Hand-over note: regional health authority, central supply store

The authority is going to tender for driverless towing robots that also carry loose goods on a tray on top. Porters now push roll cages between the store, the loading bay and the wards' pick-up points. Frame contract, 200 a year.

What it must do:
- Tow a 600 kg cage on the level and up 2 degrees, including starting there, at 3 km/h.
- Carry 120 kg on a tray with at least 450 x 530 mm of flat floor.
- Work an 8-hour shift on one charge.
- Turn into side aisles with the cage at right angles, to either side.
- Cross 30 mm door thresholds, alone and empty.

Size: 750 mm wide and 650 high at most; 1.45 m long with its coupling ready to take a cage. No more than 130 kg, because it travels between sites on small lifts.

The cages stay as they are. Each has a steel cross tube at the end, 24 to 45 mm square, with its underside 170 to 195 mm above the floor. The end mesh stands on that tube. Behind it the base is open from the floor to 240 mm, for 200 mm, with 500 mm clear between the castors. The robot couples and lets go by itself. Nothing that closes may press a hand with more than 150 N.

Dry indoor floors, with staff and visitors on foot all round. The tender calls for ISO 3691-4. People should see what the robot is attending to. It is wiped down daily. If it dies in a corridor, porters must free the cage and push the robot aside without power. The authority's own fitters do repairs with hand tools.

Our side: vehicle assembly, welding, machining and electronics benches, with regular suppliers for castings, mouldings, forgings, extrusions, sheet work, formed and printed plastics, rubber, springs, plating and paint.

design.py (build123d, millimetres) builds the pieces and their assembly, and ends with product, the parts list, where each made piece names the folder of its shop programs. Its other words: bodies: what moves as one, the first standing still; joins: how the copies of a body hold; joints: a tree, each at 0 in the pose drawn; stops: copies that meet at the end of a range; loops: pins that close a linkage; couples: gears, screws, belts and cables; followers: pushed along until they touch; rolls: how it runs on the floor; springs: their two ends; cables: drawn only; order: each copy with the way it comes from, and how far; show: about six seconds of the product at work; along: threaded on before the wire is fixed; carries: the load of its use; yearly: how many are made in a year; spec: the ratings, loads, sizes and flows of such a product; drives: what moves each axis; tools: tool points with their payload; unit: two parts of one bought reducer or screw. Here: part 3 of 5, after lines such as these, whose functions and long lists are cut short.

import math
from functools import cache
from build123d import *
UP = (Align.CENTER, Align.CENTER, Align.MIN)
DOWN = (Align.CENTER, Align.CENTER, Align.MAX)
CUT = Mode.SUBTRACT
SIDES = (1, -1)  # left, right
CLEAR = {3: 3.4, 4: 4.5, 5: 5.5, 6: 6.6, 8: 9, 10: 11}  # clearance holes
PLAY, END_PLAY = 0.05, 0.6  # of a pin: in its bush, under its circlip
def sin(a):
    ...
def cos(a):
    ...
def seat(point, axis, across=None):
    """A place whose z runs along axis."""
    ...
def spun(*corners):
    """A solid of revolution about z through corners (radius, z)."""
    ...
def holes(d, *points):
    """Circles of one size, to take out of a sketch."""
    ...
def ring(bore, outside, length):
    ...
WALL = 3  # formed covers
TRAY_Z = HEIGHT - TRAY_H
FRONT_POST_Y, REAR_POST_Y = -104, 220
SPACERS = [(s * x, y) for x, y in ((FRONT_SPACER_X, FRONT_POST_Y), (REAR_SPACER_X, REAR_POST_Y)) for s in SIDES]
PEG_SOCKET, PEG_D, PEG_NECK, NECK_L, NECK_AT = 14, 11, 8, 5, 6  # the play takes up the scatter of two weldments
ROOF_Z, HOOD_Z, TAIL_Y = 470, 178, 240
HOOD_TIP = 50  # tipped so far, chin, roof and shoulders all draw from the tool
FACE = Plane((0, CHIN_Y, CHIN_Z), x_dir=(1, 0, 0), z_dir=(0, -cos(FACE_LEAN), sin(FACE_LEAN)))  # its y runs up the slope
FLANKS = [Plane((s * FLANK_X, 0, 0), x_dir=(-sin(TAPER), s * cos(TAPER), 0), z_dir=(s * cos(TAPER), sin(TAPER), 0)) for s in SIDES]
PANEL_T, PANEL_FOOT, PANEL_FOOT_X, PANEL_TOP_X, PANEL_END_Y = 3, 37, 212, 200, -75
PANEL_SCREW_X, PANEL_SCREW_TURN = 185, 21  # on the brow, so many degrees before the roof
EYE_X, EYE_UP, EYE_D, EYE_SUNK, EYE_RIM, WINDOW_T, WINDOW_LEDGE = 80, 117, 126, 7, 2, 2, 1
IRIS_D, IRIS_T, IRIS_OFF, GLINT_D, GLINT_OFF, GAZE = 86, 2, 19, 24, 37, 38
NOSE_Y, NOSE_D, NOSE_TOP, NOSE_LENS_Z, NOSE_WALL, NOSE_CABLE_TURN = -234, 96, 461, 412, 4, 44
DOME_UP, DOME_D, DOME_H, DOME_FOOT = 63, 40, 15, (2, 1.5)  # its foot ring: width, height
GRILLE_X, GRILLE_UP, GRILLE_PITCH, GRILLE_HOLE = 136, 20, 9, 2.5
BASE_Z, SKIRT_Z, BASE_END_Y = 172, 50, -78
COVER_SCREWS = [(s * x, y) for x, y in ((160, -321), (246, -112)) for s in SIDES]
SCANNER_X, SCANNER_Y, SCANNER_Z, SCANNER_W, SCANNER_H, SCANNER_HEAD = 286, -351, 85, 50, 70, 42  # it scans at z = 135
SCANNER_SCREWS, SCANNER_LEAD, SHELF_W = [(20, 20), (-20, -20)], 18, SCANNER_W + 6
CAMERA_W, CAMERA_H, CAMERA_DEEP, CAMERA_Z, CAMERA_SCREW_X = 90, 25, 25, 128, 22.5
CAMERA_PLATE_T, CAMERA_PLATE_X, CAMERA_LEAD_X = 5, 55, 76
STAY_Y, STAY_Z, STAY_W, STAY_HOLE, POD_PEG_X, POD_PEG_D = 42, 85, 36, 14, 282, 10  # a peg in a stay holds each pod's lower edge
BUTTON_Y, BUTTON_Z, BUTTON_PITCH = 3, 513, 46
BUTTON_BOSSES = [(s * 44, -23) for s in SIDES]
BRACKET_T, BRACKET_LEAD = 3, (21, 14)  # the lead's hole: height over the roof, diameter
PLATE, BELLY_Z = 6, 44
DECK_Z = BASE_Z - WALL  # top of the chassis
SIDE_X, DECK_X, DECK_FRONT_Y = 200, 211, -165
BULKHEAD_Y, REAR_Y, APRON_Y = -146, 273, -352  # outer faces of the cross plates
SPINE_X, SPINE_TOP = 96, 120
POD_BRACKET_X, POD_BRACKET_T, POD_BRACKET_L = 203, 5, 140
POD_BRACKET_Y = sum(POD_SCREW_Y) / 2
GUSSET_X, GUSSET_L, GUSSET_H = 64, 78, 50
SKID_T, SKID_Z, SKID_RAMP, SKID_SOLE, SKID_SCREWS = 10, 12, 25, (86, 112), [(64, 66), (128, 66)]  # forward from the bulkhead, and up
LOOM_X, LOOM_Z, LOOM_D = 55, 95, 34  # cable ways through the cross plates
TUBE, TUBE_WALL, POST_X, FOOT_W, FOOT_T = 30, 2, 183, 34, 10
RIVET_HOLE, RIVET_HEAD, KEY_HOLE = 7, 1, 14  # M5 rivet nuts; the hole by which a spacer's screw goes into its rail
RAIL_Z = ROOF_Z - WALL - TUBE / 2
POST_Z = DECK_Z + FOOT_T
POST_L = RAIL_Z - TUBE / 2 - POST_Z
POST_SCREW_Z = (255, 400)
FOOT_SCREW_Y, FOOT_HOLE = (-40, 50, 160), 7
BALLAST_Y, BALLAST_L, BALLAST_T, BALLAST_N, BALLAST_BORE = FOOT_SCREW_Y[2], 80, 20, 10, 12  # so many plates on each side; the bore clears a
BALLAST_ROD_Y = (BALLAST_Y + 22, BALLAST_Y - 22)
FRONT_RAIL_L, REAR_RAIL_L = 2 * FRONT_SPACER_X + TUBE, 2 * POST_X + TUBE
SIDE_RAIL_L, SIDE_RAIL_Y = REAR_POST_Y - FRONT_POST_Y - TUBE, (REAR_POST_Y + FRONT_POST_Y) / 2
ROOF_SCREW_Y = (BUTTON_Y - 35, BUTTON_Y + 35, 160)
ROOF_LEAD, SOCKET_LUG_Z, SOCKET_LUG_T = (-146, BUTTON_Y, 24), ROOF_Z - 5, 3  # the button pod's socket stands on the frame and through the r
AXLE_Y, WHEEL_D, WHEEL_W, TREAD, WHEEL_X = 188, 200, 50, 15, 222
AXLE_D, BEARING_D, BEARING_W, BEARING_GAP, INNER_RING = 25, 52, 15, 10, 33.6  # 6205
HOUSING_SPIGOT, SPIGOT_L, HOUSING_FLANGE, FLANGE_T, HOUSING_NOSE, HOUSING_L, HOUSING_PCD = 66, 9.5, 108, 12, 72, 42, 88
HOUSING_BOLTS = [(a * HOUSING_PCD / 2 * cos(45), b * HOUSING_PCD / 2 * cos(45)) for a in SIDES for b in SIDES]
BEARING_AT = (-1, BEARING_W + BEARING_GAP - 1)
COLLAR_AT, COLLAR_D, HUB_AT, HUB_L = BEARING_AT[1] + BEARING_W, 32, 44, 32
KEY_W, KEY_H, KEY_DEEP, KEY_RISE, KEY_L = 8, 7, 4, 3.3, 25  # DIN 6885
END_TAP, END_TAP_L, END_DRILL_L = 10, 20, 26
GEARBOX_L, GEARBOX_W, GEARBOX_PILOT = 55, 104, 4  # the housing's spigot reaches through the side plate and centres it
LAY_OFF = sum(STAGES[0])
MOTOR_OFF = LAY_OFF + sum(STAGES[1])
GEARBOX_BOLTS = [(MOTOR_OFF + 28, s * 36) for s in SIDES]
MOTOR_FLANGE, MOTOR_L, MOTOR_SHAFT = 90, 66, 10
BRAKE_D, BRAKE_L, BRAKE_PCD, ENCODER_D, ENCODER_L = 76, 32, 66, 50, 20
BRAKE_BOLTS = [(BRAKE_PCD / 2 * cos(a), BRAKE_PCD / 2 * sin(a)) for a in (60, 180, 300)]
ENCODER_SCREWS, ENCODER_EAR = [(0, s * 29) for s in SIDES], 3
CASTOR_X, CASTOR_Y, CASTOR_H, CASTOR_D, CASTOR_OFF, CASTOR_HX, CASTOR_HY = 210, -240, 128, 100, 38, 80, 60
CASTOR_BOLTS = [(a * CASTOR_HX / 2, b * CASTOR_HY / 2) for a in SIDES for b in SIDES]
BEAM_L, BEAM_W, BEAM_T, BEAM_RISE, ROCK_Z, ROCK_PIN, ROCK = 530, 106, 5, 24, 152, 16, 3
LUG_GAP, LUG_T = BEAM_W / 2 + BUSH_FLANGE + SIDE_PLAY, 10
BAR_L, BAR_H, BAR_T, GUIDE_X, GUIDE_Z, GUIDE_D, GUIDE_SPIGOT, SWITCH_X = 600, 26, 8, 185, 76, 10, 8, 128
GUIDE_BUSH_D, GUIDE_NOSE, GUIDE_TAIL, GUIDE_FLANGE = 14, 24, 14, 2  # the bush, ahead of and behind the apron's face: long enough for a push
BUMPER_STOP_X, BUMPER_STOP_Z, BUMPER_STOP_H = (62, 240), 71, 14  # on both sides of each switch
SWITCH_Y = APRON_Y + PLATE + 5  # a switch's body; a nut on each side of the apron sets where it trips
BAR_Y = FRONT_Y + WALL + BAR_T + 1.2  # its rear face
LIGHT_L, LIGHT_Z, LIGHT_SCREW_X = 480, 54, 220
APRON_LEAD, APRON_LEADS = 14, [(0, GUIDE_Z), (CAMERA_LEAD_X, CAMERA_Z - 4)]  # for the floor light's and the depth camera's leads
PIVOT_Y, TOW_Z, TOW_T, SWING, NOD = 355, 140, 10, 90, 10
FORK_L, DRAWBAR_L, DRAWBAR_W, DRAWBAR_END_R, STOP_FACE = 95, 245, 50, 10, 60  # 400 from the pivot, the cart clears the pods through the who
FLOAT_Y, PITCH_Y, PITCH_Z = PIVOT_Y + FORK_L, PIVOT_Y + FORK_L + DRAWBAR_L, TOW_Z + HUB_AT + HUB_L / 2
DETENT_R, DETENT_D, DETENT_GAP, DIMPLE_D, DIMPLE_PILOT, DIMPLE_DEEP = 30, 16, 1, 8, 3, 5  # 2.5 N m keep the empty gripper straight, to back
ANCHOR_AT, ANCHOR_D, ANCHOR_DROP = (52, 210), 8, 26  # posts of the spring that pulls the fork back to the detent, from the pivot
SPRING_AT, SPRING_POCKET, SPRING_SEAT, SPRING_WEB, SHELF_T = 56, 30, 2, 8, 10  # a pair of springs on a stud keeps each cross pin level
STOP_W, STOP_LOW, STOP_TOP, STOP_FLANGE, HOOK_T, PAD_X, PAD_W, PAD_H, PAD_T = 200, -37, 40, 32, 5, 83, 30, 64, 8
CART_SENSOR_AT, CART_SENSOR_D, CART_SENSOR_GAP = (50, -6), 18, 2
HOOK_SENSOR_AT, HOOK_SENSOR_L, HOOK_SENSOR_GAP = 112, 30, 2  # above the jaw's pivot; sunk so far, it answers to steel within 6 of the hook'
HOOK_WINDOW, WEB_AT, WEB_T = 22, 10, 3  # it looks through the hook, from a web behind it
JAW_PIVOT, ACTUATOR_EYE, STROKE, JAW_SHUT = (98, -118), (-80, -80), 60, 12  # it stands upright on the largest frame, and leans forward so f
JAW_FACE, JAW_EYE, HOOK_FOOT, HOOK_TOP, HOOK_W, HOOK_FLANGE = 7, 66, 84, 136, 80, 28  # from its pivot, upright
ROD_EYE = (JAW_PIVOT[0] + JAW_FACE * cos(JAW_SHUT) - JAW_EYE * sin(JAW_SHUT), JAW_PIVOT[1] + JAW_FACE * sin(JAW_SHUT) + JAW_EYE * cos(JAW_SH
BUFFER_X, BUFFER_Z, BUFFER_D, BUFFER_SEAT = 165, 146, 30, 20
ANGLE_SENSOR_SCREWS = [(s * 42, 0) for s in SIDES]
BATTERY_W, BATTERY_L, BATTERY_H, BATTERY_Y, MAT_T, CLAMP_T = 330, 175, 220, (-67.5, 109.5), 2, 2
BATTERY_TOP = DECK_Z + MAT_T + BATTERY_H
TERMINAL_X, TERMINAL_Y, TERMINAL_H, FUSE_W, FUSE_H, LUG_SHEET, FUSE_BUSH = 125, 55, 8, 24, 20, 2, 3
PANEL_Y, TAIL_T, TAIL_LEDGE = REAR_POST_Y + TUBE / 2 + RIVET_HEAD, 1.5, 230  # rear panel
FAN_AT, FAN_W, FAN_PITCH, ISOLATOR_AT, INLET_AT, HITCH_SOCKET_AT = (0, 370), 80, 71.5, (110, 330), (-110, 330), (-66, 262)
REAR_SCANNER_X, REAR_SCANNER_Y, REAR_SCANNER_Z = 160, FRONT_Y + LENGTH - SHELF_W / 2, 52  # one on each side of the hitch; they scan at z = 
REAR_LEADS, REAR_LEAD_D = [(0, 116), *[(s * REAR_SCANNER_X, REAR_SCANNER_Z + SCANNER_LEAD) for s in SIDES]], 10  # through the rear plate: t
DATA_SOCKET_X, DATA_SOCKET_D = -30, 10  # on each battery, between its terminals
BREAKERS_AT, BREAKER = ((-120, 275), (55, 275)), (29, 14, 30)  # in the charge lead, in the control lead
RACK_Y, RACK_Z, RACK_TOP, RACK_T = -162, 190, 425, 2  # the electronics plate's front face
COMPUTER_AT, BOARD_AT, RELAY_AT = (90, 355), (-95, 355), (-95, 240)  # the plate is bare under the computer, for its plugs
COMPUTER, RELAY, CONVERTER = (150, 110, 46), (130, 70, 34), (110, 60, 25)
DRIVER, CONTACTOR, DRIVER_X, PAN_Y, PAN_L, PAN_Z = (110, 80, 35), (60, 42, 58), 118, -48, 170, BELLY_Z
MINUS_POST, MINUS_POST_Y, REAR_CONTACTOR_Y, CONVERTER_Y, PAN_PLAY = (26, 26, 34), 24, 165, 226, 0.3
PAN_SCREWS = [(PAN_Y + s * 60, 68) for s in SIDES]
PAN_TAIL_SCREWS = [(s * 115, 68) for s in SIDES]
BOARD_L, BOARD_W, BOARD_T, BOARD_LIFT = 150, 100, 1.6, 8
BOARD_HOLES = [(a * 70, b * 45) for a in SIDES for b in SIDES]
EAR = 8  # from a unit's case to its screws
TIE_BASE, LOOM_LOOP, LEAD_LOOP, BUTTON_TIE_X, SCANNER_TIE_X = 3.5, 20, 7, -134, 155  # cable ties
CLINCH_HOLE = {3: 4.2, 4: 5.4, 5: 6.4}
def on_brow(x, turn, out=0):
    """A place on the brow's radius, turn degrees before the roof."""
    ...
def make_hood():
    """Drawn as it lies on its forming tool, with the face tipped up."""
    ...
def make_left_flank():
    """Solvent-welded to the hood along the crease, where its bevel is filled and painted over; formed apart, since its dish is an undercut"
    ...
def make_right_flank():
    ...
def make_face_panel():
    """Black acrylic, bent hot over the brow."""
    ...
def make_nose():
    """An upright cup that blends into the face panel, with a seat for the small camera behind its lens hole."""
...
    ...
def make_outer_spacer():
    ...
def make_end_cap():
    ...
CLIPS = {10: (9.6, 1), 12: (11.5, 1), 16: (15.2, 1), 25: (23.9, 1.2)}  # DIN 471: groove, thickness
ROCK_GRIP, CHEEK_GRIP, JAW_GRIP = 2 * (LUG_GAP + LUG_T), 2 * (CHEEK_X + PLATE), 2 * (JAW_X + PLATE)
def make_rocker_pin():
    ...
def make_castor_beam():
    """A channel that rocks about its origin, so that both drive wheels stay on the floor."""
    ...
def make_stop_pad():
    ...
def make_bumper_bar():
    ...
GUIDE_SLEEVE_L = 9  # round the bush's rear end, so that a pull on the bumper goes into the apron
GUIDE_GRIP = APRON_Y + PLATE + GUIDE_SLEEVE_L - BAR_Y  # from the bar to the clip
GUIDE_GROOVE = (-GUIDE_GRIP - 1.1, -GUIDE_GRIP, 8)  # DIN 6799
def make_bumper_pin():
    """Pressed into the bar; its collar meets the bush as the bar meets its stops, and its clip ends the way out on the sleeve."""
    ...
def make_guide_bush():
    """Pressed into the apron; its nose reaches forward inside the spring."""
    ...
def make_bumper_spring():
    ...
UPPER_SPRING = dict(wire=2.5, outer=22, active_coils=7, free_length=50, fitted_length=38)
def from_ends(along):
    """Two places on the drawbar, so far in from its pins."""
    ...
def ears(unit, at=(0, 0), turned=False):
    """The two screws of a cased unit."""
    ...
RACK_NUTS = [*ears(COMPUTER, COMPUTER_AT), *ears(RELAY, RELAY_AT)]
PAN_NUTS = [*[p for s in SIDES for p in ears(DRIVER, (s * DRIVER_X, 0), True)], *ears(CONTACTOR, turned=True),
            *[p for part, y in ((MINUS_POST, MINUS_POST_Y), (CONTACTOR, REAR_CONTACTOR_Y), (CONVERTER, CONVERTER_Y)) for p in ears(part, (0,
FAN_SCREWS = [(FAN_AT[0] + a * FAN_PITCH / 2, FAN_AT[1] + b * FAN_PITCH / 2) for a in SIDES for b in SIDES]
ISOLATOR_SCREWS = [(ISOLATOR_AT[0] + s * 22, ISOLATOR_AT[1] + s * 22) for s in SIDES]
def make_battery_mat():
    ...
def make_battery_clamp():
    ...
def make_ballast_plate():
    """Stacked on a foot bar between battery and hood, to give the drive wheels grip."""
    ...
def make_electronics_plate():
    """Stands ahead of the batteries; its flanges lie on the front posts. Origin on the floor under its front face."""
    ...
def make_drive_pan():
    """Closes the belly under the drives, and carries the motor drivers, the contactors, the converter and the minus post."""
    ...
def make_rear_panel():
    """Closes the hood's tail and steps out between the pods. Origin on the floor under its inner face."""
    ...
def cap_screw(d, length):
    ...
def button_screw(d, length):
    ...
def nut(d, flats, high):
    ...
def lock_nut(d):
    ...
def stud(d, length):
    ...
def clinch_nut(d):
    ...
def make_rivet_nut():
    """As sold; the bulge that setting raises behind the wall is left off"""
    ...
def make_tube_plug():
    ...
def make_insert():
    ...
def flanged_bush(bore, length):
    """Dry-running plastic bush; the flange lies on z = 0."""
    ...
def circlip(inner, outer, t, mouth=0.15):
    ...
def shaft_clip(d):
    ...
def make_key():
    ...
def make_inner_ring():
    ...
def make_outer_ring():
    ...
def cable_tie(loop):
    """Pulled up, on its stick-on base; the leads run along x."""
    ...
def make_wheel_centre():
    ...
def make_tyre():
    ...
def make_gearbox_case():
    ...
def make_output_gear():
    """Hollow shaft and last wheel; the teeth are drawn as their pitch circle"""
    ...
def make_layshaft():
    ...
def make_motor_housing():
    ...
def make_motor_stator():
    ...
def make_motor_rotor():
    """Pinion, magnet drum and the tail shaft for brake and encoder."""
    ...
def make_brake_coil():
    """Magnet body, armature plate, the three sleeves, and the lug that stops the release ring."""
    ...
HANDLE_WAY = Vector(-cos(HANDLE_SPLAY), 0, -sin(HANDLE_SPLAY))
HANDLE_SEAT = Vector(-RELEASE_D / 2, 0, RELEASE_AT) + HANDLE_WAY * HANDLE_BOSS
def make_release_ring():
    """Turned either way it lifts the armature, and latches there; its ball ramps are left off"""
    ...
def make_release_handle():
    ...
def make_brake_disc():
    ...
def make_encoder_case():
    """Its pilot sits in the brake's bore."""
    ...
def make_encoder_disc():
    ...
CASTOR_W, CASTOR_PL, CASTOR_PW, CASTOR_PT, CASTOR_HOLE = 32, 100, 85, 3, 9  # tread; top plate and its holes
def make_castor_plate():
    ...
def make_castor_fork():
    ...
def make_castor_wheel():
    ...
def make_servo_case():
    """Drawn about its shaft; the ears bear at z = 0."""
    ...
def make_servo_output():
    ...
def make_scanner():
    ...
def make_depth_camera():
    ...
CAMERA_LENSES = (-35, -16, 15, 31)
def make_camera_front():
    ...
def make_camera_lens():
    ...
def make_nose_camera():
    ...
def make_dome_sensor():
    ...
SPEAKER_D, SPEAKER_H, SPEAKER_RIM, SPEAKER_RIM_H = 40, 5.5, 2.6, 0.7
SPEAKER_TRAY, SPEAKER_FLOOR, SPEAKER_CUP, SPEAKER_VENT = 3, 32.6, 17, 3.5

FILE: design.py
def make_speaker_basket():
    a, b, g = SPEAKER_D / 2 - SPEAKER_RIM - 0.8, SPEAKER_FLOOR / 2, -SPEAKER_RIM_H
    with BuildPart() as basket:
        with BuildSketch(Plane.XZ):  # 0.5 mm sheet, pressed to a tray with a flat rim
            with BuildLine():
                Polyline((0, -SPEAKER_TRAY), (b, -SPEAKER_TRAY), (a, g), (SPEAKER_D / 2, g), (SPEAKER_D / 2, g - 0.5), (a + 0.5, g - 0.5), (b + 0.4, -SPEAKER_TRAY - 0.5), (0, -SPEAKER_TRAY - 0.5), close=True)
            make_face()
        revolve(axis=Axis.Z)
        with PolarLocations((SPEAKER_CUP + SPEAKER_FLOOR) / 4, 6):
            Cylinder(SPEAKER_VENT / 2, 100, mode=CUT)
        with Locations((0, 0, -SPEAKER_H)):
            Cylinder(SPEAKER_CUP / 2, SPEAKER_H - SPEAKER_TRAY, align=UP)  # the magnet in its cup
        fillet(basket.edges().group_by(Axis.Z)[0], 0.5)
    return basket.part


def make_speaker_cone():
    a, g, c = SPEAKER_D / 2 - SPEAKER_RIM, -SPEAKER_RIM_H, SPEAKER_CUP * 0.36
    roll, low = 0.07 * SPEAKER_D, -SPEAKER_TRAY + 0.6
    with BuildPart() as cone:
        with BuildSketch(Plane.XZ):  # rim, roll, cone and dome: one curve drawn twice, 0.25 mm apart
            with BuildLine():
                for up in (0, 0.25):
                    Line((a - 0.02, g + up), (a - 0.8, g + up))
                    ThreePointArc((a - 0.8, g + up), (a - 0.8 - roll / 2, g + up + 0.1 * roll), (a - 0.8 - roll, g + up))
                    Line((a - 0.8 - roll, g + up), (c, low + up))
                    ThreePointArc((c, low + up), (c / 2, low + up + 0.19 * c), (0, low + up + 0.25 * c))
                Line((a - 0.02, g), (a - 0.02, g + 0.25))
                Line((0, low + 0.25 * c), (0, low + 0.25 * c + 0.25))
            make_face()
        revolve(axis=Axis.Z)
    return cone.part


def make_speaker_gasket():
    with BuildPart() as gasket:
        Cylinder(SPEAKER_D / 2, SPEAKER_RIM_H, align=DOWN)
        Cylinder(SPEAKER_D / 2 - SPEAKER_RIM, SPEAKER_RIM_H, align=DOWN, mode=CUT)
    return gasket.part


def make_speaker_terminals():
    wide = (SPEAKER_FLOOR - SPEAKER_CUP) / 2 - 0.6
    with BuildPart() as terminals:
        with Locations((0, -(SPEAKER_FLOOR + SPEAKER_CUP) / 4, -SPEAKER_TRAY - 0.5)):
            Box(SPEAKER_CUP * 0.38, wide, 0.6, align=DOWN)
        with Locations((-SPEAKER_CUP * 0.1, -(SPEAKER_FLOOR + SPEAKER_CUP) / 4, -SPEAKER_TRAY - 1.1), (SPEAKER_CUP * 0.1, -(SPEAKER_FLOOR + SPEAKER_CUP) / 4, -SPEAKER_TRAY - 1.1)):
            Cylinder(min(wide, SPEAKER_CUP * 0.2) * 0.4, 0.2, align=DOWN)  # solder
    return terminals.part


def make_light_strip():
    with BuildPart() as strip:
        Box(LIGHT_L, 12, 8, align=UP)
        chamfer(strip.edges().group_by(Axis.Z)[-1].sort_by(Axis.Y)[0], 2)
        with Locations(*[(s * LIGHT_SCREW_X, 0) for s in SIDES]):
            Hole(CLEAR[4] / 2)
    return strip.part


SWITCH_BARREL, SWITCH_REACH = 30, SWITCH_Y - BAR_Y


def make_bumper_switch():
    with BuildPart() as switch:
        Box(49, 17.5, 24, align=DOWN)
        Cylinder(6, SWITCH_BARREL, align=UP)
        with Locations((0, 0, SWITCH_BARREL)):
            Cylinder(3.55, 16, align=DOWN, mode=CUT)
    return switch.part


def make_switch_plunger():
    return spun((0, SWITCH_BARREL - 10), (3.5, SWITCH_BARREL - 10), (3.5, SWITCH_REACH, 1.5), (0, SWITCH_REACH))

def make_angle_sensor():
    with BuildPart() as sensor:
        with BuildSketch():
            SlotCenterToCenter(2 * ANGLE_SENSOR_SCREWS[0][0], 16)
            add(holes(CLEAR[4], *ANGLE_SENSOR_SCREWS), mode=CUT)
        extrude(amount=4)
        Cylinder(18, 11, align=UP)
        Cylinder(6, 4, align=UP, mode=CUT)
    return sensor.part


STOP_D, STOP_COLLAR, STOP_COLLAR_H, STOP_HEAD, STOP_HEAD_H, STOP_RISE, STOP_TRAVEL = 16, 20, 5, 30, 14, 27, 4
STOP_PANEL, STOP_NUT, STOP_NUT_H, STOP_THREAD, STOP_DEEP, STOP_BLOCK, STOP_TAB = 2, 20, 4, 9.5, 28, (8.8, 17.8), (2.8, 0.5, 6)


def make_stop_body():
    with BuildPart() as body:
        Cylinder(STOP_COLLAR / 2, STOP_COLLAR_H, align=UP)
        fillet(body.edges().group_by(Axis.Z)[-1], 1.2)
        Cylinder(STOP_D / 2, STOP_THREAD, align=DOWN)
        with Locations((0, 0, STOP_COLLAR_H)):
            Cylinder(0.41 * STOP_D + 0.15, 2 * STOP_TRAVEL + 2, mode=CUT)  # the head's stem slides here
    return body.part


def make_stop_head():
    with BuildPart() as head:
        with Locations((0, 0, STOP_RISE)):
            Cylinder(STOP_HEAD / 2, STOP_HEAD_H, align=DOWN)
        fillet(head.edges().group_by(Axis.Z)[-1], STOP_HEAD_H / 2)
        fillet(head.edges().group_by(Axis.Z)[0], 1.5)
        with Locations((0, 0, STOP_COLLAR_H - 0.8)):
            Cylinder(0.41 * STOP_D, STOP_RISE - STOP_COLLAR_H - 2, align=UP)
        with BuildSketch(Plane.XY.offset(STOP_RISE)):  # arrows that show the way to turn
            for a in (0, 120, 240):
                SlotArc(CenterArc((0, 0), 0.19 * STOP_HEAD, a, 60), 0.035 * STOP_HEAD)
                with Locations(Location((0.19 * STOP_HEAD * cos(a), 0.19 * STOP_HEAD * sin(a), 0), (0, 0, a + 30))):
                    RegularPolygon(0.07 * STOP_HEAD, 3)
        extrude(amount=-0.7, mode=CUT)
    return head.part


def make_stop_nut():
    with BuildPart() as ring_nut:
        with Locations((0, 0, -STOP_PANEL - STOP_NUT_H / 2)):
            Cylinder(STOP_NUT / 2, STOP_NUT_H)
            with PolarLocations(STOP_NUT / 2, 12):
                Cylinder(0.05 * STOP_NUT, STOP_NUT_H, mode=CUT)
            Cylinder(STOP_D / 2, STOP_NUT_H, mode=CUT)
    return ring_nut.part


def make_stop_contacts():
    with BuildPart() as contacts:
        with Locations((0, 0, -STOP_THREAD)):
            Box(STOP_COLLAR, STOP_COLLAR, 6, align=DOWN)  # coupling on the body's end
        fillet(contacts.edges().filter_by(Axis.Z), 2)
        with Locations((0, 0, -STOP_DEEP)):
            with GridLocations(STOP_BLOCK[0], 0, 2, 1):
                Box(STOP_BLOCK[0] - 0.3, STOP_BLOCK[1], STOP_DEEP - STOP_THREAD - 6, align=UP)
            with GridLocations(STOP_BLOCK[0], STOP_BLOCK[1] - 1.6 * STOP_TAB[0], 2, 2):
                Box(*STOP_TAB, align=DOWN)
    return contacts.part


def make_button_body():
    r = BUTTON_HOLES[1][1] / 2 - 0.15
    return spun((0, -32), (r - 1, -32), (r - 1, -14), (r, -14), (r, 0), (15.5, 0), (14.5, 10), (r - 1, 10), (r - 1, 6), (0, 6))


def make_button_cap():
    return spun((0, 6), (9.9, 6), (9.9, 10.2), (12, 10.2), (12, 12.5, 1), (0, 13))


def make_battery():
    with BuildPart() as battery:
        with BuildSketch():
            RectangleRounded(BATTERY_W - 4, BATTERY_L - 4, 8)
        extrude(amount=BATTERY_H - 30)
        with BuildSketch(Plane.XY.offset(BATTERY_H)):
            RectangleRounded(BATTERY_W, BATTERY_L, 10)
        extrude(amount=-30)
        chamfer(battery.edges().group_by(Axis.Z)[-1], 3)
        with Locations(*[(s * TERMINAL_X, TERMINAL_Y, BATTERY_H) for s in SIDES]):
            Cylinder(10, TERMINAL_H, align=UP)
            Cylinder(8 / 2, 2 * TERMINAL_H, mode=CUT)
        with Locations((DATA_SOCKET_X, TERMINAL_Y, BATTERY_H)):  # keyed socket of the pack's gauge
            Cylinder(DATA_SOCKET_D / 2, TERMINAL_H, align=UP)
    return battery.part


def make_battery_fuse():
    with BuildPart() as fuse:
        Box(FUSE_W, FUSE_W, FUSE_H, align=UP)
        fillet(fuse.edges().filter_by(Axis.Z), 3)
        Hole(8.4 / 2)
    return fuse.part


def cable_lug(hole):
    with BuildPart() as lug:
        add(ring(hole, hole + 7.6, LUG_SHEET))
        with Locations((0, 17, 0)):
            Box(9, 20, LUG_SHEET, align=UP)
        with Locations(seat((0, 15, 5), (0, 1, 0))):
            Cylinder(4.5, 14, align=UP)
    return lug.part


def make_fuse_bush():
    """Keeps the terminal's screw off the lug, so that all current passes the fuse."""
    return spun((4.1, 0.2 - LUG_SHEET), (5.15, 0.2 - LUG_SHEET), (5.15, 0), (9, 0), (9, FUSE_BUSH), (4.1, FUSE_BUSH))


def make_terminal_cap():
    """Pushed over fuse and lug."""
    with BuildPart() as cap:
        for wall, mode in ((1.5, Mode.ADD), (-0.1, CUT)):
            with BuildSketch(Plane.XY.offset(FUSE_H / 2)):
                RectangleRounded(FUSE_W + 2 * wall, FUSE_W + 2 * wall, 3 + wall)
            extrude(amount=26 + wall, mode=mode)
            with Locations((0, 0, FUSE_H / 2)):
                Box(10 + 2 * wall, 33 - wall, 20.5 + wall, align=(Align.CENTER, Align.MIN, Align.MIN), mode=mode)
    return cap.part


def make_breaker():
    """Pressed to reset; its shoulder lies on the inside of the rear panel."""
    with BuildPart() as breaker:
        Box(*BREAKER, align=DOWN)
        add(spun((0, 0), (6, 0), (6, 8), (3.5, 8), (3.5, 12, 1), (0, 12)))
    return breaker.part


def cased(unit, fins, sockets):
    """A unit in a case with two screw ears, cooling fins on top and sockets (x, side) along its long sides."""
    length, width, high = unit
    with BuildPart() as case:
        with BuildSketch():
            RectangleRounded(length + 4 * EAR - 4, 0.6 * width, 4)
            add(holes(CLEAR[4], *ears(unit)), mode=CUT)
        extrude(amount=2)
        with BuildSketch():
            RectangleRounded(length, width, 4)
        extrude(amount=high)
        if fins:
            with Locations((0, 0, high)):
                with GridLocations((length - 14) / fins, 1, fins, 1):
                    Box((length - 14) / fins - 3, width, 14, mode=CUT)
        if sockets:
            with Locations(*[(x, side * width / 2, SOCKET_Z) for x, side in sockets]):
                Box(14, 2 * SOCKET_L, 10)
    return case.part


SOCKET_Z, SOCKET_L = 12, 6
COMPUTER_PORTS = {name: 18 * k - 63 for k, name in enumerate(("host", "nose", "right front", "camera", "right rear", "left rear", "left front", "supply"))}


def make_computer():
    return cased(COMPUTER, 14, [(x, -1) for x in COMPUTER_PORTS.values()])


RELAY_WAYS, RELAY_PITCH, RELAY_ROW, RELAY_PLUG = 10, 12, 24, 8


def make_safety_relay():
    """Two rows of plug-in terminals stand on its front."""
    with BuildPart() as relay:
        add(cased(RELAY, 0, []))
        with Locations((0, 0, RELAY[2])):
            with GridLocations(RELAY_PITCH, 2 * RELAY_ROW, RELAY_WAYS, 2):
                Box(RELAY_PITCH - 2, 10, RELAY_PLUG, align=UP)
    return relay.part


def make_converter():
    return cased(CONVERTER, 9, [(s * 43, -1) for s in SIDES])


def make_motor_driver():
    return cased(DRIVER, 10, [(x, s) for x in (-40, -20, 0, 20, 40) for s in SIDES])


def studded(unit, *studs):
    """A block with two screw ears, and terminal studs on top."""
    length, width, high = unit
    with BuildPart() as block:
        with BuildSketch():
            SlotOverall(length + 4 * EAR - 4, 18)
            add(holes(CLEAR[4], *ears(unit)), mode=CUT)
        extrude(amount=2)
        Box(length, width, high - 10, align=UP)
        with Locations(*[(x, 0) for x in studs]):
            Cylinder(6, high, align=UP)
    return block.part


def make_contactor():
    return studded(CONTACTOR, -16, 16)


def make_minus_post():
    return studded(MINUS_POST, 0)


def make_antenna():
    return spun((0, 0), (5, 0), (5, 12), (4, 14), (3, 34, 2), (0, 34))


FAN_T, FAN_FLANGE, GUARD_WIRE = 25, 4, 1.6
FAN_CORNERS = [(x - FAN_AT[0], z - FAN_AT[1]) for x, z in FAN_SCREWS]


def make_fan_frame():
    with BuildPart() as frame:
        with BuildSketch(Plane.XY, Plane.XY.offset(FAN_T - FAN_FLANGE)):
            RectangleRounded(FAN_W, FAN_W, 3.5)
        extrude(amount=FAN_FLANGE)
        Cylinder(FAN_W / 2 - 0.2, FAN_T, align=UP)
        Cylinder(38.2, FAN_T, align=UP, mode=CUT)
        Cylinder(17.5, 3, align=UP)
        with PolarLocations(28, 4):
            Box(22.5, 4, 3, align=UP)
        with Locations(*FAN_CORNERS):
            Hole(4.3 / 2)
    return frame.part


def make_fan_guard():
    with BuildPart() as guard:
        with BuildSketch():
            for r in range(38, 9, -7):
                Circle(r + GUARD_WIRE / 2)
                Circle(r - GUARD_WIRE / 2, mode=CUT)
            for side in SIDES:
                Rectangle(FAN_PITCH / sin(45), GUARD_WIRE, rotation=side * 45)
            add(holes(CLEAR[4] + 2 * GUARD_WIRE, *FAN_CORNERS))
            add(holes(CLEAR[4], *FAN_CORNERS), mode=CUT)
        extrude(amount=GUARD_WIRE)
    return guard.part


def make_fan_rotor():
    with BuildPart() as rotor:
        with Locations((0, 0, 3)):
            Cylinder(17.5, 21, align=UP)
        with Locations((0, 0, 14)):
            with PolarLocations(26, 7):
                Box(20, 22, 1.2, rotation=(50, 0, 0))
    return rotor.part


KNOB_STEM = [(0, 0), (4, 0), (4, -10), (6, -10), (6, -13), (0, -13)]


def make_isolator():
    """Battery main switch; its face lies on the inside of the rear panel."""
    with BuildPart() as switch:
        with BuildSketch():
            RectangleRounded(58, 58, 8)
        extrude(amount=-30)
        Cylinder(10, 5, align=UP)
        with Locations((0, 0, 5)):
            add(spun(*KNOB_STEM), mode=CUT)
        with Locations(*[seat((0, 0, -16), (0, s, 0)) for s in SIDES]):
            Cylinder(5, 38, align=UP)
        with Locations(*[(-s * 22, s * 22) for s in SIDES]):
            Cylinder(4 / 2, 10, align=DOWN, mode=CUT)
    return switch.part


def make_isolator_knob():
    with BuildPart() as knob:
        with Locations((0, 0, 5)):
            Cylinder(10, 3, align=UP)
            add(spun(*KNOB_STEM))
        with BuildSketch(Plane.XY.offset(8)):
            SlotOverall(19.8, 9, rotation=90)
        extrude(amount=14)
    return knob.part


def make_charge_inlet():
    return spun((0, -18), (10, -18), (10, 0), (13, 0), (13, 2.5), (10, 2.5), (10, 10), (8, 10), (8, 1), (0, 1))


PLUG_AXIS, PLUG_REACH = 26, 30


def make_lead_socket():
    return spun((0, -14), (8, -14), (8, 0), (10, 0), (10, 3), (6, 3), (6, 14), (4.5, 14), (4.5, 4), (0, 4))


def make_lead_plug():
    """Keyed and angled; drawn on its socket, with the lead leaving along x."""
    with BuildPart() as plug:
        add(spun((6, 5), (8, 5), (8, 19), (6.5, 19), (6.5, PLUG_AXIS + 6.5, 3), (0, PLUG_AXIS + 6.5), (0, 14), (6, 14)))
        with Locations(seat((0, 0, PLUG_AXIS), (1, 0, 0))):
            Cone(6, 4.5, PLUG_REACH, align=UP)
    return plug.part


@cache
def grommet(hole, wall):
    r = hole / 2
    return spun((r - 2, -wall - 2), (r - 0.3, -wall - 2), (r + 0.8, -wall), (r, -wall), (r, 0), (r + 2, 0), (r + 2, 1.5), (r - 2, 1.5))


# ---------------------------------------------------------------- the maker's own circuit board

def make_io_board():
    with BuildPart() as board:
        with BuildSketch():
            Rectangle(BOARD_L, BOARD_W)
            add(holes(3.2, *BOARD_HOLES), mode=CUT)
        extrude(amount=BOARD_T)
    return board.part


# ---------------------------------------------------------------- where the pieces stand

X, Y, Z = Vector(1, 0, 0), Vector(0, 1, 0), Vector(0, 0, 1)
FLIP = Rot(180, 0, 0)


def facing_front(x, y, z):
    return seat((x, y, z), -Y, X)


def facing_rear(x, y, z):
    return seat((x, y, z), Y, -X)


def facing_left(x, y, z):
    return seat((x, y, z), X, Y)


def at(places, *points):
    """Each point, in each place's own frame."""
    return [place * Pos(*point) for place in places for point in points]


def lifted(points, z):
    return [(x, y, z) for x, y in points]


def on_rack(x, z):
    return facing_front(x, RACK_Y, z)


def on_tail(x, z):
    return facing_rear(x, PANEL_Y + TAIL_T, z)


def on_fork(x, rearward, up):
    return facing_left(x, FLOAT_Y + rearward, PITCH_Z + up)


def on_gripper(x, rearward, up):
    return facing_left(x, PITCH_Y + rearward, PITCH_Z + up)


AXLES = [seat((s * SIDE_X, AXLE_Y, WHEEL_D / 2), s * X, -Y) for s in SIDES]
PIVOT = seat((0, PIVOT_Y, TOW_Z), Z, Y)
HOUSINGS = [*AXLES, PIVOT]
GEARBOXES = at(AXLES, (0, 0, -PLATE))
MOTORS = at(GEARBOXES, (MOTOR_OFF, 0, -GEARBOX_L))
BRAKES = [place * Pos(0, 0, -MOTOR_L) * FLIP for place in MOTORS]
ENCODERS = at(BRAKES, (0, 0, BRAKE_L))
KEYS = [place * seat((AXLE_D / 2 - KEY_DEEP, 0, z), X, Z) for place, keys in zip(HOUSINGS, (AXLE_KEYS, AXLE_KEYS, PIVOT_KEYS)) for z in keys]
CASTORS = [Pos(s * CASTOR_X, CASTOR_Y, CASTOR_H) for s in SIDES]
TRAILING = [place * Rot(0, 0, -90) for place in CASTORS]
ROCKER = facing_rear(0, CASTOR_Y + ROCK_GRIP / 2, ROCK_Z)
GUIDES = [facing_front(s * GUIDE_X, BAR_Y, GUIDE_Z) for s in SIDES]
SWITCHES = [facing_front(s * SWITCH_X, SWITCH_Y, GUIDE_Z) for s in SIDES]
SCANNERS = [Pos(s * SCANNER_X, SCANNER_Y, SCANNER_Z) for s in SIDES]
REAR_SCANNERS = [Pos(s * REAR_SCANNER_X, REAR_SCANNER_Y, REAR_SCANNER_Z) for s in SIDES]
CAMERA = facing_front(0, APRON_Y - CAMERA_PLATE_T, CAMERA_Z)
LIGHT = facing_front(0, APRON_Y, LIGHT_Z)
EYES = [FACE.location * Pos(s * EYE_X, EYE_UP) for s in SIDES]
SERVOS = at(EYES, (0, 0, EYE_FLOOR - SERVO_DROP))
SPEAKERS = [FACE.location * Pos(s * GRILLE_X, GRILLE_UP + 10, -WALL) for s in SIDES]
DOME = FACE.location * Pos(0, DOME_UP, PANEL_T)
BROW_SCREWS = [on_brow(s * PANEL_SCREW_X, PANEL_SCREW_TURN) for s in SIDES]
BUTTON_POD = seat((-BUTTON_BACK_X, BUTTON_Y, BUTTON_Z), -X, -Y)
BUTTONS = at([BUTTON_POD], *[(-along, 0, BUTTON_POD_DEEP) for along, _ in BUTTON_HOLES])
STANDS = [seat((x, y, ROOF_Z - WALL), Z, X if x > 0 else -X) for x, y in SPACERS]
PAN = Pos(0, PAN_Y, PAN_Z)
PAN_FIXINGS = [*[seat((s * SIDE_X, y, z), s * X) for s in SIDES for y, z in PAN_SCREWS], *[facing_rear(x, REAR_Y, z) for x, z in PAN_TAIL_SCREWS]]
DRIVERS = [PAN * Pos(s * DRIVER_X, 0, RACK_T) * Rot(0, 0, 90) for s in SIDES]
BOARD = on_rack(*BOARD_AT) * Pos(0, 0, BOARD_LIFT)
PLUS, MINUS = ([Pos(s * TERMINAL_X, y + TERMINAL_Y, BATTERY_TOP + TERMINAL_H) for y in BATTERY_Y] for s in SIDES)
RACK_SEATS = [seat((s * (POST_X + TUBE / 2), FRONT_POST_Y, z), s * X) for s in SIDES for z in POST_SCREW_Z]
TAIL_SEATS = [seat((s * POST_X, REAR_POST_Y + TUBE / 2, z), Y) for s in SIDES for z in POST_SCREW_Z]
ROOF_SEATS = [Pos(s * POST_X, y, ROOF_Z - WALL - RIVET_HEAD) for s in SIDES for y in ROOF_SCREW_Y]
TIE_RODS, TIE_ROD_L = [Pos(s * POST_X, y) for y in BATTERY_Y for s in SIDES], 235
BALLAST_RODS = [Pos(s * POST_X, y) for s in SIDES for y in BALLAST_ROD_Y]
FAN = facing_front(FAN_AT[0], PANEL_Y, FAN_AT[1])
ISOLATOR = on_tail(*ISOLATOR_AT) * Pos(0, 0, -TAIL_T)
HITCH_PINS = [on_fork(CHEEK_GRIP / 2, 0, 0), *[on_gripper(CHEEK_GRIP / 2, *p) for p in ((0, 0), JAW_PIVOT)]]
FLOAT_STUD, PITCH_STUD = STUDS = [Pos(0, y, PITCH_Z) for y in (FLOAT_Y + SPRING_AT, PITCH_Y - SPRING_AT)]
CAP_Z = SPRING_WEB / 2 + UPPER_SPRING["fitted_length"]
ANCHORS = [Pos(0, PIVOT_Y + y, TOW_Z - TOW_T) for y in ANCHOR_AT]
BACK_STOP = Pos(0, PITCH_Y + STOP_FACE - PAD_T, PITCH_Z)
CART_SENSOR = BACK_STOP * facing_rear(CART_SENSOR_AT[0], PAD_T - CART_SENSOR_GAP, CART_SENSOR_AT[1])
JAW = Pos(0, PITCH_Y + JAW_PIVOT[0], PITCH_Z + JAW_PIVOT[1]) * Rot(JAW_SHUT, 0, 0)
HOOK_SENSOR, SENSOR_WEB = (JAW * facing_front(0, JAW_FACE + y, HOOK_SENSOR_AT) for y in (HOOK_SENSOR_GAP, WEB_AT + WEB_T))
BUFFER_SEATS = [facing_rear(s * BUFFER_X, REAR_Y, BUFFER_Z) for s in SIDES]
ACTUATOR_WAY = (Vector(0, *ROD_EYE) - Vector(0, *ACTUATOR_EYE)).normalized()
ACTUATOR_SEAT = seat((0, PITCH_Y + ACTUATOR_EYE[0], PITCH_Z + ACTUATOR_EYE[1]), -ACTUATOR_WAY, X)
ACTUATOR_PINS = [on_gripper(CHEEK_GRIP / 2, *ACTUATOR_EYE), on_gripper(JAW_GRIP / 2, *ROD_EYE)]
ANGLE_SENSOR = Pos(0, PIVOT_Y, TOW_Z - TOW_T) * FLIP
DETENT = PIVOT * Pos(DETENT_R, 0, HOUSING_L + DETENT_GAP) * FLIP
SKID_SEATS = [seat((s * (SPINE_X + SKID_T), BULKHEAD_Y - y, z), s * X) for s in SIDES for y, z in SKID_SCREWS]
STAYS = [seat((s * SIDE_X, STAY_Y, STAY_Z), Z, s * X) for s in SIDES]
LEAD_SOCKETS = [seat((*ROOF_LEAD[:2], SOCKET_LUG_Z), Z, -X), on_tail(*HITCH_SOCKET_AT)]  # the button pod's, the hitch's
BREAKERS = [on_tail(*p) * Pos(0, 0, -TAIL_T) for p in BREAKERS_AT]
COVER_SEATS = [*[Pos(x, y, BASE_Z) for x, y in COVER_SCREWS], *at([*pod_screws(1), *pod_screws(-1)], (0, 0, 0.15))]  # room for a formed wall's scatter
HOOD_SEATS, BRACKET_SEATS = (at(seats, (0, 0, RIVET_HEAD + WALL)) for seats in ([*ROOF_SEATS[:3], ROOF_SEATS[5]], ROOF_SEATS[3:5]))
TERMINAL_TOPS = [*at(PLUS, (0, 0, FUSE_H + LUG_SHEET + FUSE_BUSH)), *at(MINUS, (0, 0, LUG_SHEET))]
LOOM_TIES = [*[seat(p, -Z, Y) for p in ((0, 165, UNDER_DECK), (0, 75, UNDER_DECK), (-50, FRONT_POST_Y, RAIL_Z - TUBE / 2))], FACE.location * Pos(0, GRILLE_UP + 4, -WALL) * FLIP,
             *[seat((0, FLOAT_Y + DRAWBAR_L / 2 + y, PITCH_Z + HUB_L / 2), Z, Y) for y in from_ends(100)]]
LEAD_TIES = [*[seat((s * 190, APRON_Y + PLATE, 118), Y, s * X) for s in SIDES], seat((0, 310, TOW_Z - TOW_T), -Z, Y), *[seat((x, FRONT_POST_Y, RAIL_Z - TUBE / 2), -Z, Y) for x in (BUTTON_TIE_X, SCANNER_TIE_X, -SCANNER_TIE_X)]]

if __name__ == "__main__":
    def each(piece, places):
        return [place * piece for place in places]

    assembly = Compound(children=[
        # chassis
        Pos(0, 0, UNDER_DECK) * make_deck_plate(),  # Deck plate-1
        *each(make_side_plate(), [facing_left(x, AXLE_Y, WHEEL_D / 2) for x in (INNER_X, -SIDE_X)]),  # Side plate
        facing_front(0, BULKHEAD_Y + PLATE, 0) * make_bulkhead(),  # Bulkhead-1
        facing_front(0, REAR_Y, 0) * make_rear_plate(),  # Rear plate-1
        *each(make_spine(), [seat((x, BULKHEAD_Y, 0), -X, -Y) for x in (SPINE_X, PLATE - SPINE_X)]),  # Spine
        *each(make_rocker_lug(), [facing_front(0, CASTOR_Y + y, ROCK_Z) for y in (-LUG_GAP, LUG_GAP + LUG_T)]),  # Rocker lug
        Pos(0, APRON_Y, 0) * make_apron(),  # Apron-1
        *each(make_scanner_shelf(), SCANNERS),  # Scanner shelf
        *each(make_scanner_bracket(), REAR_SCANNERS),  # Scanner bracket
        *each(make_buffer_seat(), BUFFER_SEATS),  # Buffer seat
        *each(make_pod_bracket(), [seat((s * POD_BRACKET_X, POD_BRACKET_Y, DECK_Z), Z, s * X) for s in SIDES]),  # Pod bracket
        *each(make_pod_stay(), STAYS),  # Pod stay
        *each(grommet(STAY_HOLE, PLATE), at(STAYS, (POD_PEG_X - SIDE_X, 0))),  # Stay grommet
        Pos(0, PIVOT_Y, TOW_Z) * make_tow_plate(),  # Tow plate-1
        *each(make_gusset(), [facing_left(s * GUSSET_X, REAR_Y, TOW_Z - TOW_T) for s in SIDES]),  # Gusset
        *each(make_bumper_stop(), [facing_left(s * x, APRON_Y, BUMPER_STOP_Z) for s in SIDES for x in BUMPER_STOP_X]),  # Bumper stop
        *each(make_climbing_skid(), [seat((x, BULKHEAD_Y, 0), -X, -Y) for x in (SPINE_X + SKID_T, -SPINE_X)]),  # Climbing skid
        *each(ring(6.4, 18, 1.6), SKID_SEATS),  # Skid washer
        *each(button_screw(6, 20), at(SKID_SEATS, (0, 0, 1.6))),  # Skid screw
        # bearing units: left wheel, right wheel, hitch
        *each(make_bearing_housing(), AXLES),  # Bearing housing
        PIVOT * make_pivot_housing(),  # Pivot housing-1
        *each(make_outer_ring(), at(HOUSINGS, *[(0, 0, z) for z in BEARING_AT])),  # Outer ring
        *each(make_inner_ring(), at(HOUSINGS, *[(0, 0, z) for z in BEARING_AT])),  # Inner ring
        *each(make_outer_spacer(), at(HOUSINGS, (0, 0, BEARING_AT[0] + BEARING_W))),  # Outer spacer
        *each(make_inner_spacer(), at(HOUSINGS, (0, 0, BEARING_AT[0] + BEARING_W))),  # Inner spacer
        *each(circlip(46, BORE_GROOVE[2], 2), at(HOUSINGS, (0, 0, BEARING_AT[0] - 2))),  # Bore circlip
        *each(shaft_clip(AXLE_D), at(HOUSINGS, (0, 0, BEARING_AT[0] - CLIPS[AXLE_D][1]))),  # Shaft circlip
        *each(make_axle(), AXLES),  # Axle
        PIVOT * make_pivot_shaft(),  # Pivot shaft-1
        *each(make_key(), KEYS),  # Key
        *each(make_end_cap(), at(HOUSINGS, (0, 0, HUB_AT + HUB_L))),  # End cap
        *each(ring(10.7, 16.6, 2.5), at(HOUSINGS, (0, 0, HUB_AT + HUB_L + END_CAP[2]))),  # End lock washer
        *each(cap_screw(END_TAP, 20), at(HOUSINGS, (0, 0, HUB_AT + HUB_L + END_CAP[2] + 2.5))),  # End screw
        *each(cap_screw(8, 30), at(AXLES, *lifted(HOUSING_BOLTS, FLANGE_T))),  # Housing screw
        *each(cap_screw(8, 22), at([PIVOT], *lifted(HOUSING_BOLTS, FLANGE_T))),  # Pivot screw
        # wheel drives
        *each(make_wheel_centre(), AXLES),  # Wheel centre
        *each(make_tyre(), AXLES),  # Tyre
        *each(make_gearbox_case(), GEARBOXES),  # Gearbox case
        *each(make_output_gear(), GEARBOXES),  # Output gear
        *each(make_layshaft(), at(GEARBOXES, (LAY_OFF, 0, 0))),  # Layshaft
        *each(make_motor_housing(), MOTORS),  # Motor housing
        *each(make_motor_stator(), MOTORS),  # Motor stator
        *each(make_motor_rotor(), MOTORS),  # Motor rotor
        *each(make_brake_coil(), BRAKES),  # Brake coil
        *each(make_brake_disc(), BRAKES),  # Brake disc
        *each(make_release_ring(), BRAKES),  # Release ring
        *each(make_release_handle(), [place * seat(HANDLE_SEAT, HANDLE_WAY) for place in BRAKES]),  # Release handle
        *each(cap_screw(4, 40), at(BRAKES, *lifted(BRAKE_BOLTS, BRAKE_L))),  # Brake screw
        *each(make_encoder_case(), ENCODERS),  # Encoder case
        *each(make_encoder_disc(), ENCODERS),  # Encoder disc
        *each(cap_screw(3, 8), at(ENCODERS, *lifted(ENCODER_SCREWS, ENCODER_EAR))),  # Encoder screw
        *each(cap_screw(8, 18), at(AXLES, *GEARBOX_BOLTS)),  # Gearbox screw
        PAN * make_drive_pan(),  # Drive pan-1
        *each(make_motor_driver(), DRIVERS),  # Motor driver
        *each(make_contactor(), [PAN * Pos(0, 0, RACK_T) * Rot(0, 0, 90), Pos(0, REAR_CONTACTOR_Y, PAN_Z + RACK_T)]),  # Contactor
        Pos(0, CONVERTER_Y, PAN_Z + RACK_T) * make_converter(),  # Converter-1
        Pos(0, MINUS_POST_Y, PAN_Z + RACK_T) * make_minus_post(),  # Minus post-1
        *each(clinch_nut(5), [place * FLIP for place in at(PAN_FIXINGS, (0, 0, -PLATE - PAN_PLAY - RACK_T))]),  # Pan nut
        *each(button_screw(5, 12), PAN_FIXINGS),  # Pan screw
        *each(grommet(LOOM_D, PLATE), [facing_front(s * LOOM_X, BULKHEAD_Y, LOOM_Z) for s in SIDES]),  # Loom grommet
        *each(grommet(APRON_LEAD, PLATE), [facing_front(x, APRON_Y, z) for x, z in APRON_LEADS]),  # Apron grommet
        *each(grommet(REAR_LEAD_D, PLATE), [facing_rear(x, REAR_Y, z) for x, z in REAR_LEADS]),  # Rear grommet

        *each(cable_tie(LOOM_LOOP), LOOM_TIES),  # Loom tie
        *each(cable_tie(LEAD_LOOP), LEAD_TIES),  # Lead tie
        # castors
        Pos(0, CASTOR_Y, ROCK_Z) * make_castor_beam(),  # Castor beam-1
        *each(flanged_bush(ROCK_PIN, 12), [seat((0, CASTOR_Y + s * BEAM_W / 2, ROCK_Z), s * Y) for s in SIDES]),  # Beam bush
        *each(make_stop_pad(), [Pos(s * (SPINE_X - PLATE / 2), CASTOR_Y, CASTOR_H) for s in SIDES]),  # Stop pad
        ROCKER * make_rocker_pin(),  # Rocker pin-1
        ROCKER * Pos(0, 0, -ROCK_GRIP - END_PLAY) * FLIP * shaft_clip(ROCK_PIN),  # Rocker circlip-1
        *each(make_castor_plate(), CASTORS),  # Castor plate
        *each(make_castor_fork(), TRAILING),  # Castor fork
        *each(make_castor_wheel(), TRAILING),  # Castor wheel
        *each(cap_screw(8, 20), at(CASTORS, *lifted(CASTOR_BOLTS, BEAM_T))),  # Castor screw
        *each(lock_nut(8), [place * FLIP for place in at(CASTORS, *lifted(CASTOR_BOLTS, -CASTOR_PT))]),  # Castor nut
        # bumper, scanners and camera
        Location() * make_bumper_skin(),  # Bumper skin-1
        facing_front(0, BAR_Y, GUIDE_Z) * make_bumper_bar(),  # Bumper bar-1
        *each(make_bumper_pin(), GUIDES),  # Bumper pin
        *each(make_bumper_spring(), [place * FLIP for place in GUIDES]),  # Bumper spring
        *each(make_guide_bush(), [facing_front(s * GUIDE_X, APRON_Y, GUIDE_Z) for s in SIDES]),  # Guide bush
        *each(ring(GUIDE_BUSH_D + 0.2, 20, GUIDE_SLEEVE_L), [facing_rear(s * GUIDE_X, APRON_Y + PLATE, GUIDE_Z) for s in SIDES]),  # Guide sleeve
        *each(circlip(GUIDE_GROOVE[2], 16, 1, 0.87), at(GUIDES, (0, 0, -GUIDE_GRIP - 1))),  # Guide circlip
        *each(make_bumper_switch(), SWITCHES),  # Bumper switch
        *each(make_switch_plunger(), SWITCHES),  # Switch plunger
        *each(nut(12, 17, 3), at(SWITCHES, (0, 0, SWITCH_Y - APRON_Y - PLATE - 3), (0, 0, SWITCH_Y - APRON_Y))),  # Switch nut
        LIGHT * make_light_strip(),  # Floor light-1
        *each(button_screw(4, 16), at([LIGHT], *[(s * LIGHT_SCREW_X, 0, 8) for s in SIDES])),  # Light screw
        *each(make_scanner(), [*SCANNERS, *REAR_SCANNERS]),  # Laser scanner
        *each(cap_screw(3, 12), [place * FLIP for place in at([*SCANNERS, *REAR_SCANNERS], *lifted(SCANNER_SCREWS, -PLATE))]),  # Scanner screw
        CAMERA * Pos(0, 0, -CAMERA_PLATE_T) * make_camera_plate(),  # Camera plate-1
        CAMERA * make_depth_camera(),  # Depth camera-1
        CAMERA * Pos(0, 0, CAMERA_DEEP - 2) * make_camera_front(),  # Camera front-1
        *each(make_camera_lens(), at([CAMERA], *[(x, 0, CAMERA_DEEP - 2) for x in CAMERA_LENSES])),  # Camera lens
        *each(button_screw(3, 10), [CAMERA * Pos(s * CAMERA_SCREW_X, 0, -CAMERA_PLATE_T) * FLIP for s in SIDES]),  # Camera screw
        *each(button_screw(4, 12), at([CAMERA], *[(s * CAMERA_PLATE_X, 0) for s in SIDES])),  # Camera plate screw
        # upper frame, batteries, electronics
        *each(make_foot_bar(), [Pos(s * POST_X, 0, DECK_Z) for s in SIDES]),  # Foot bar
        *each(make_post(), [seat((s * POST_X, y, POST_Z + POST_L / 2), Z, -s * Y if y < 0 else X) for y in (FRONT_POST_Y, REAR_POST_Y) for s in SIDES]),  # Post
        *each(make_side_rail(), [seat((s * POST_X, SIDE_RAIL_Y, RAIL_Z - RIVET_HEAD), Y, -X) for s in SIDES]),  # Side rail
        facing_left(0, FRONT_POST_Y, RAIL_Z) * make_front_rail(),  # Front rail-1
        facing_left(0, REAR_POST_Y, RAIL_Z) * make_rear_rail(),  # Rear rail-1
        Pos(*ROOF_LEAD[:2], SOCKET_LUG_Z) * make_socket_lug(),  # Socket lug-1
        *each(make_rivet_nut(), [*RACK_SEATS, *TAIL_SEATS, *ROOF_SEATS]),  # Rivet nut
        *each(make_tube_plug(), [seat((s * length / 2, y, RAIL_Z), s * X, Y) for s in SIDES for length, y in ((FRONT_RAIL_L, FRONT_POST_Y), (REAR_RAIL_L, REAR_POST_Y))]),  # Tube plug
        *each(cap_screw(6, 16), [Pos(s * POST_X, y, POST_Z) for s in SIDES for y in FOOT_SCREW_Y]),  # Foot screw
        *each(make_battery_mat(), [Pos(0, y, DECK_Z) for y in BATTERY_Y]),  # Battery mat
        *each(make_battery(), [Pos(0, y, DECK_Z + MAT_T) for y in BATTERY_Y]),  # Battery
        *each(make_battery_clamp(), [Pos(0, y, BATTERY_TOP) for y in BATTERY_Y]),  # Battery clamp
        *each(stud(6, TIE_ROD_L), at([*TIE_RODS, *BALLAST_RODS], (0, 0, DECK_Z + TIE_ROD_L))),  # Tie rod
        *each(lock_nut(6), [*at(TIE_RODS, (0, 0, BATTERY_TOP + CLAMP_T)), *at(BALLAST_RODS, (0, 0, POST_Z + BALLAST_N * BALLAST_T))]),  # Tie nut
        *each(make_ballast_plate(), [Pos(s * POST_X, BALLAST_Y, POST_Z + k * BALLAST_T) for s in SIDES for k in range(BALLAST_N)]),  # Ballast plate
        *each(make_battery_fuse(), PLUS),  # Battery fuse
        *each(cable_lug(10.5), at(PLUS, (0, 0, FUSE_H))),  # Plus lug
        *each(cable_lug(8.4), MINUS),  # Minus lug
        *each(make_fuse_bush(), at(PLUS, (0, 0, FUSE_H + LUG_SHEET))),  # Fuse bush
        *each(ring(8.1, 14.8, 2), TERMINAL_TOPS),  # Terminal washer
        *each(cap_screw(8, 40), at(TERMINAL_TOPS[:2], (0, 0, 2))),  # Plus screw
        *each(cap_screw(8, 16), at(TERMINAL_TOPS[2:], (0, 0, 2))),  # Minus screw
        *each(make_terminal_cap(), PLUS),  # Terminal cap
        Pos(0, RACK_Y, 0) * make_electronics_plate(),  # Electronics plate-1
        *each(button_screw(5, 16), at(RACK_SEATS, (0, 0, RIVET_HEAD + RACK_T))),  # Rack screw
        on_rack(*COMPUTER_AT) * make_computer(),  # Computer-1
        *each(make_antenna(), [on_rack(*COMPUTER_AT) * seat((s * 55, COMPUTER[1] / 2, SOCKET_Z), Y) for s in SIDES]),  # Antenna
        on_rack(*RELAY_AT) * make_safety_relay(),  # Safety relay-1
        *each(clinch_nut(4), [*[PAN * Pos(*p) * FLIP for p in PAN_NUTS], *[facing_rear(x, RACK_Y + RACK_T, z) for x, z in RACK_NUTS]]),  # Unit nut
        *each(button_screw(4, 8), [*at([PAN], *lifted(PAN_NUTS, RACK_T + 2)), *[on_rack(*p) * Pos(0, 0, 2) for p in RACK_NUTS]]),  # Unit screw
        BOARD * make_io_board(),  # IO board-1
        *each(ring(3, CLINCH_HOLE[3], BOARD_LIFT + RACK_T), at([BOARD], *lifted(BOARD_HOLES, -BOARD_LIFT - RACK_T))),  # Board standoff
        *each(button_screw(3, 6), at([BOARD], *lifted(BOARD_HOLES, BOARD_T))),  # Board screw
        # covers
        Location() * make_base_cover(),  # Base cover-1
        Location() * make_left_slot_liner(),  # Left slot liner-1
        Location() * make_right_slot_liner(),  # Right slot liner-1
        Location() * make_left_pod(),  # Left pod-1
        Location() * make_right_pod(),  # Right pod-1
        *each(make_pod_peg(), at(STAYS, (POD_PEG_X - SIDE_X, 0, 3))),  # Pod peg
        *each(ring(5.3, 15, 1), [*COVER_SEATS, *HOOD_SEATS]),  # Cover washer
        *each(button_screw(5, 10), at(COVER_SEATS, (0, 0, 1))),  # Cover screw
        Rot(HOOD_TIP, 0, 0) * make_hood(),  # Hood-1
        FLANKS[0].location * make_left_flank(),  # Left flank-1
        FLANKS[1].location * make_right_flank(),  # Right flank-1
        *each(button_screw(5, 20), [*at(HOOD_SEATS, (0, 0, 1)), *at(BRACKET_SEATS, (0, 0, BRACKET_T))]),  # Roof screw
        Location() * make_face_panel(),  # Face panel-1
        *each(ring(6.4, 18, 1.6), at(BROW_SCREWS, (0, 0, PANEL_T), (0, 0, -WALL - 1.85))),  # Panel washer
        *each(button_screw(6, 20), at(BROW_SCREWS, (0, 0, PANEL_T + 1.6))),  # Panel screw
        *each(lock_nut(6), [place * FLIP for place in at(BROW_SCREWS, (0, 0, -WALL - 1.85))]),  # Panel nut
        Location() * make_nose(),  # Nose-1
        facing_front(0, NOSE_Y - NOSE_D / 2 + 8, NOSE_LENS_Z) * make_nose_camera(),  # Nose camera-1
        DOME * make_dome(),  # Dome-1
        DOME * make_dome_sensor(),  # Dome sensor-1
        *each(make_speaker_basket(), SPEAKERS),  # Speaker basket
        *each(make_speaker_cone(), SPEAKERS),  # Speaker cone
        *each(make_speaker_gasket(), SPEAKERS),  # Speaker gasket
        *each(make_speaker_terminals(), SPEAKERS),  # Speaker terminals
        *each(make_eye_bezel(), EYES),  # Eye bezel
        *each(make_eye_window(), at(EYES, (0, 0, PANEL_T - WINDOW_T))),  # Eye window
        *each(make_eye_plate(), at(EYES, (0, 0, EYE_FLOOR))),  # Eye plate
        *each(make_servo_case(), SERVOS),  # Servo case
        *each(make_servo_output(), SERVOS),  # Servo output
        *each(button_screw(2.2, 6.5), [place * FLIP for place in at(SERVOS, *[(x, 0, -2) for x in SERVO_EARS])]),  # Servo screw
        *each(make_iris(), [place * Pos(0, 0, EYE_FLOOR + 1) * Rot(0, 0, turn) for place, turn in zip(EYES, (180 - GAZE, GAZE))]),  # Iris
        Pos(0, PANEL_Y, 0) * make_rear_panel(),  # Rear panel-1
        *each(button_screw(5, 16), at(TAIL_SEATS, (0, 0, RIVET_HEAD + TAIL_T))),  # Tail screw
        FAN * make_fan_frame(),  # Fan frame-1
        FAN * make_fan_rotor(),  # Fan rotor-1
        FAN * Pos(0, 0, FAN_T) * make_fan_guard(),  # Fan guard-1
        *each(button_screw(4, 12), [*[on_tail(*p) for p in FAN_SCREWS], *at([FAN], *lifted(FAN_CORNERS, FAN_T + GUARD_WIRE))]),  # Fan screw
        *each(lock_nut(4), [*at([FAN], *lifted(FAN_CORNERS, FAN_FLANGE)), *[place * FLIP for place in at([FAN], *lifted(FAN_CORNERS, FAN_T - FAN_FLANGE))]]),  # Fan nut
        ISOLATOR * make_isolator(),  # Main switch-1
        ISOLATOR * make_isolator_knob(),  # Main switch knob-1
        *each(button_screw(4, 10), [on_tail(*p) for p in ISOLATOR_SCREWS]),  # Main switch screw
        BREAKERS[0] * make_breaker(),  # Charge breaker-1
        BREAKERS[1] * make_breaker(),  # Control breaker-1
        *each(nut(12, 17, 3), at(BREAKERS, (0, 0, TAIL_T))),  # Breaker nut
        on_tail(*INLET_AT) * make_charge_inlet(),  # Charge socket-1
        on_tail(*INLET_AT) * Pos(0, 0, -TAIL_T - 3) * nut(20, 24, 3),  # Socket nut-1
        *each(make_lead_socket(), LEAD_SOCKETS),  # Lead socket
        *each(nut(16, 20, 3), [place * Pos(0, 0, -t - 3) for place, t in zip(LEAD_SOCKETS, (SOCKET_LUG_T, TAIL_T))]),  # Lead socket nut
        *each(make_lead_plug(), LEAD_SOCKETS),  # Lead plug
        # tray and buttons
        Pos(0, 0, TRAY_Z) * make_tray(),  # Tray-1
        *each(make_tray_peg(), at(STANDS, (0, 0, SPACER_L))),  # Tray peg
        *each(make_tray_spacer(), STANDS),  # Tray spacer
        *each(cap_screw(8, 16), [place * FLIP for place in at(STANDS, (0, 0, -TUBE_WALL))]),  # Spacer screw
        *each(stud(4, 6), [place * seat((PEG_NECK / 2 + 6, 0, GRUB_AT), X) for place in STANDS]),  # Peg screw
        Pos(-BUTTON_BACK_X, BUTTON_Y, ROOF_Z) * make_button_bracket(),  # Button bracket-1
        facing_left(BRACKET_T - BUTTON_BACK_X, BUTTON_Y, ROOF_Z + BRACKET_LEAD[0]) * grommet(BRACKET_LEAD[1], BRACKET_T),  # Pod grommet-1
        BUTTON_POD * make_button_pod(),  # Button pod-1
        *each(make_insert(), [place * FLIP for place in at([BUTTON_POD], *BUTTON_BOSSES)]),  # Pod insert
        *each(button_screw(4, 10), [place * FLIP for place in at([BUTTON_POD], *lifted(BUTTON_BOSSES, -BRACKET_T))]),  # Button pod screw
        BUTTONS[0] * make_stop_body(),  # Stop button-1
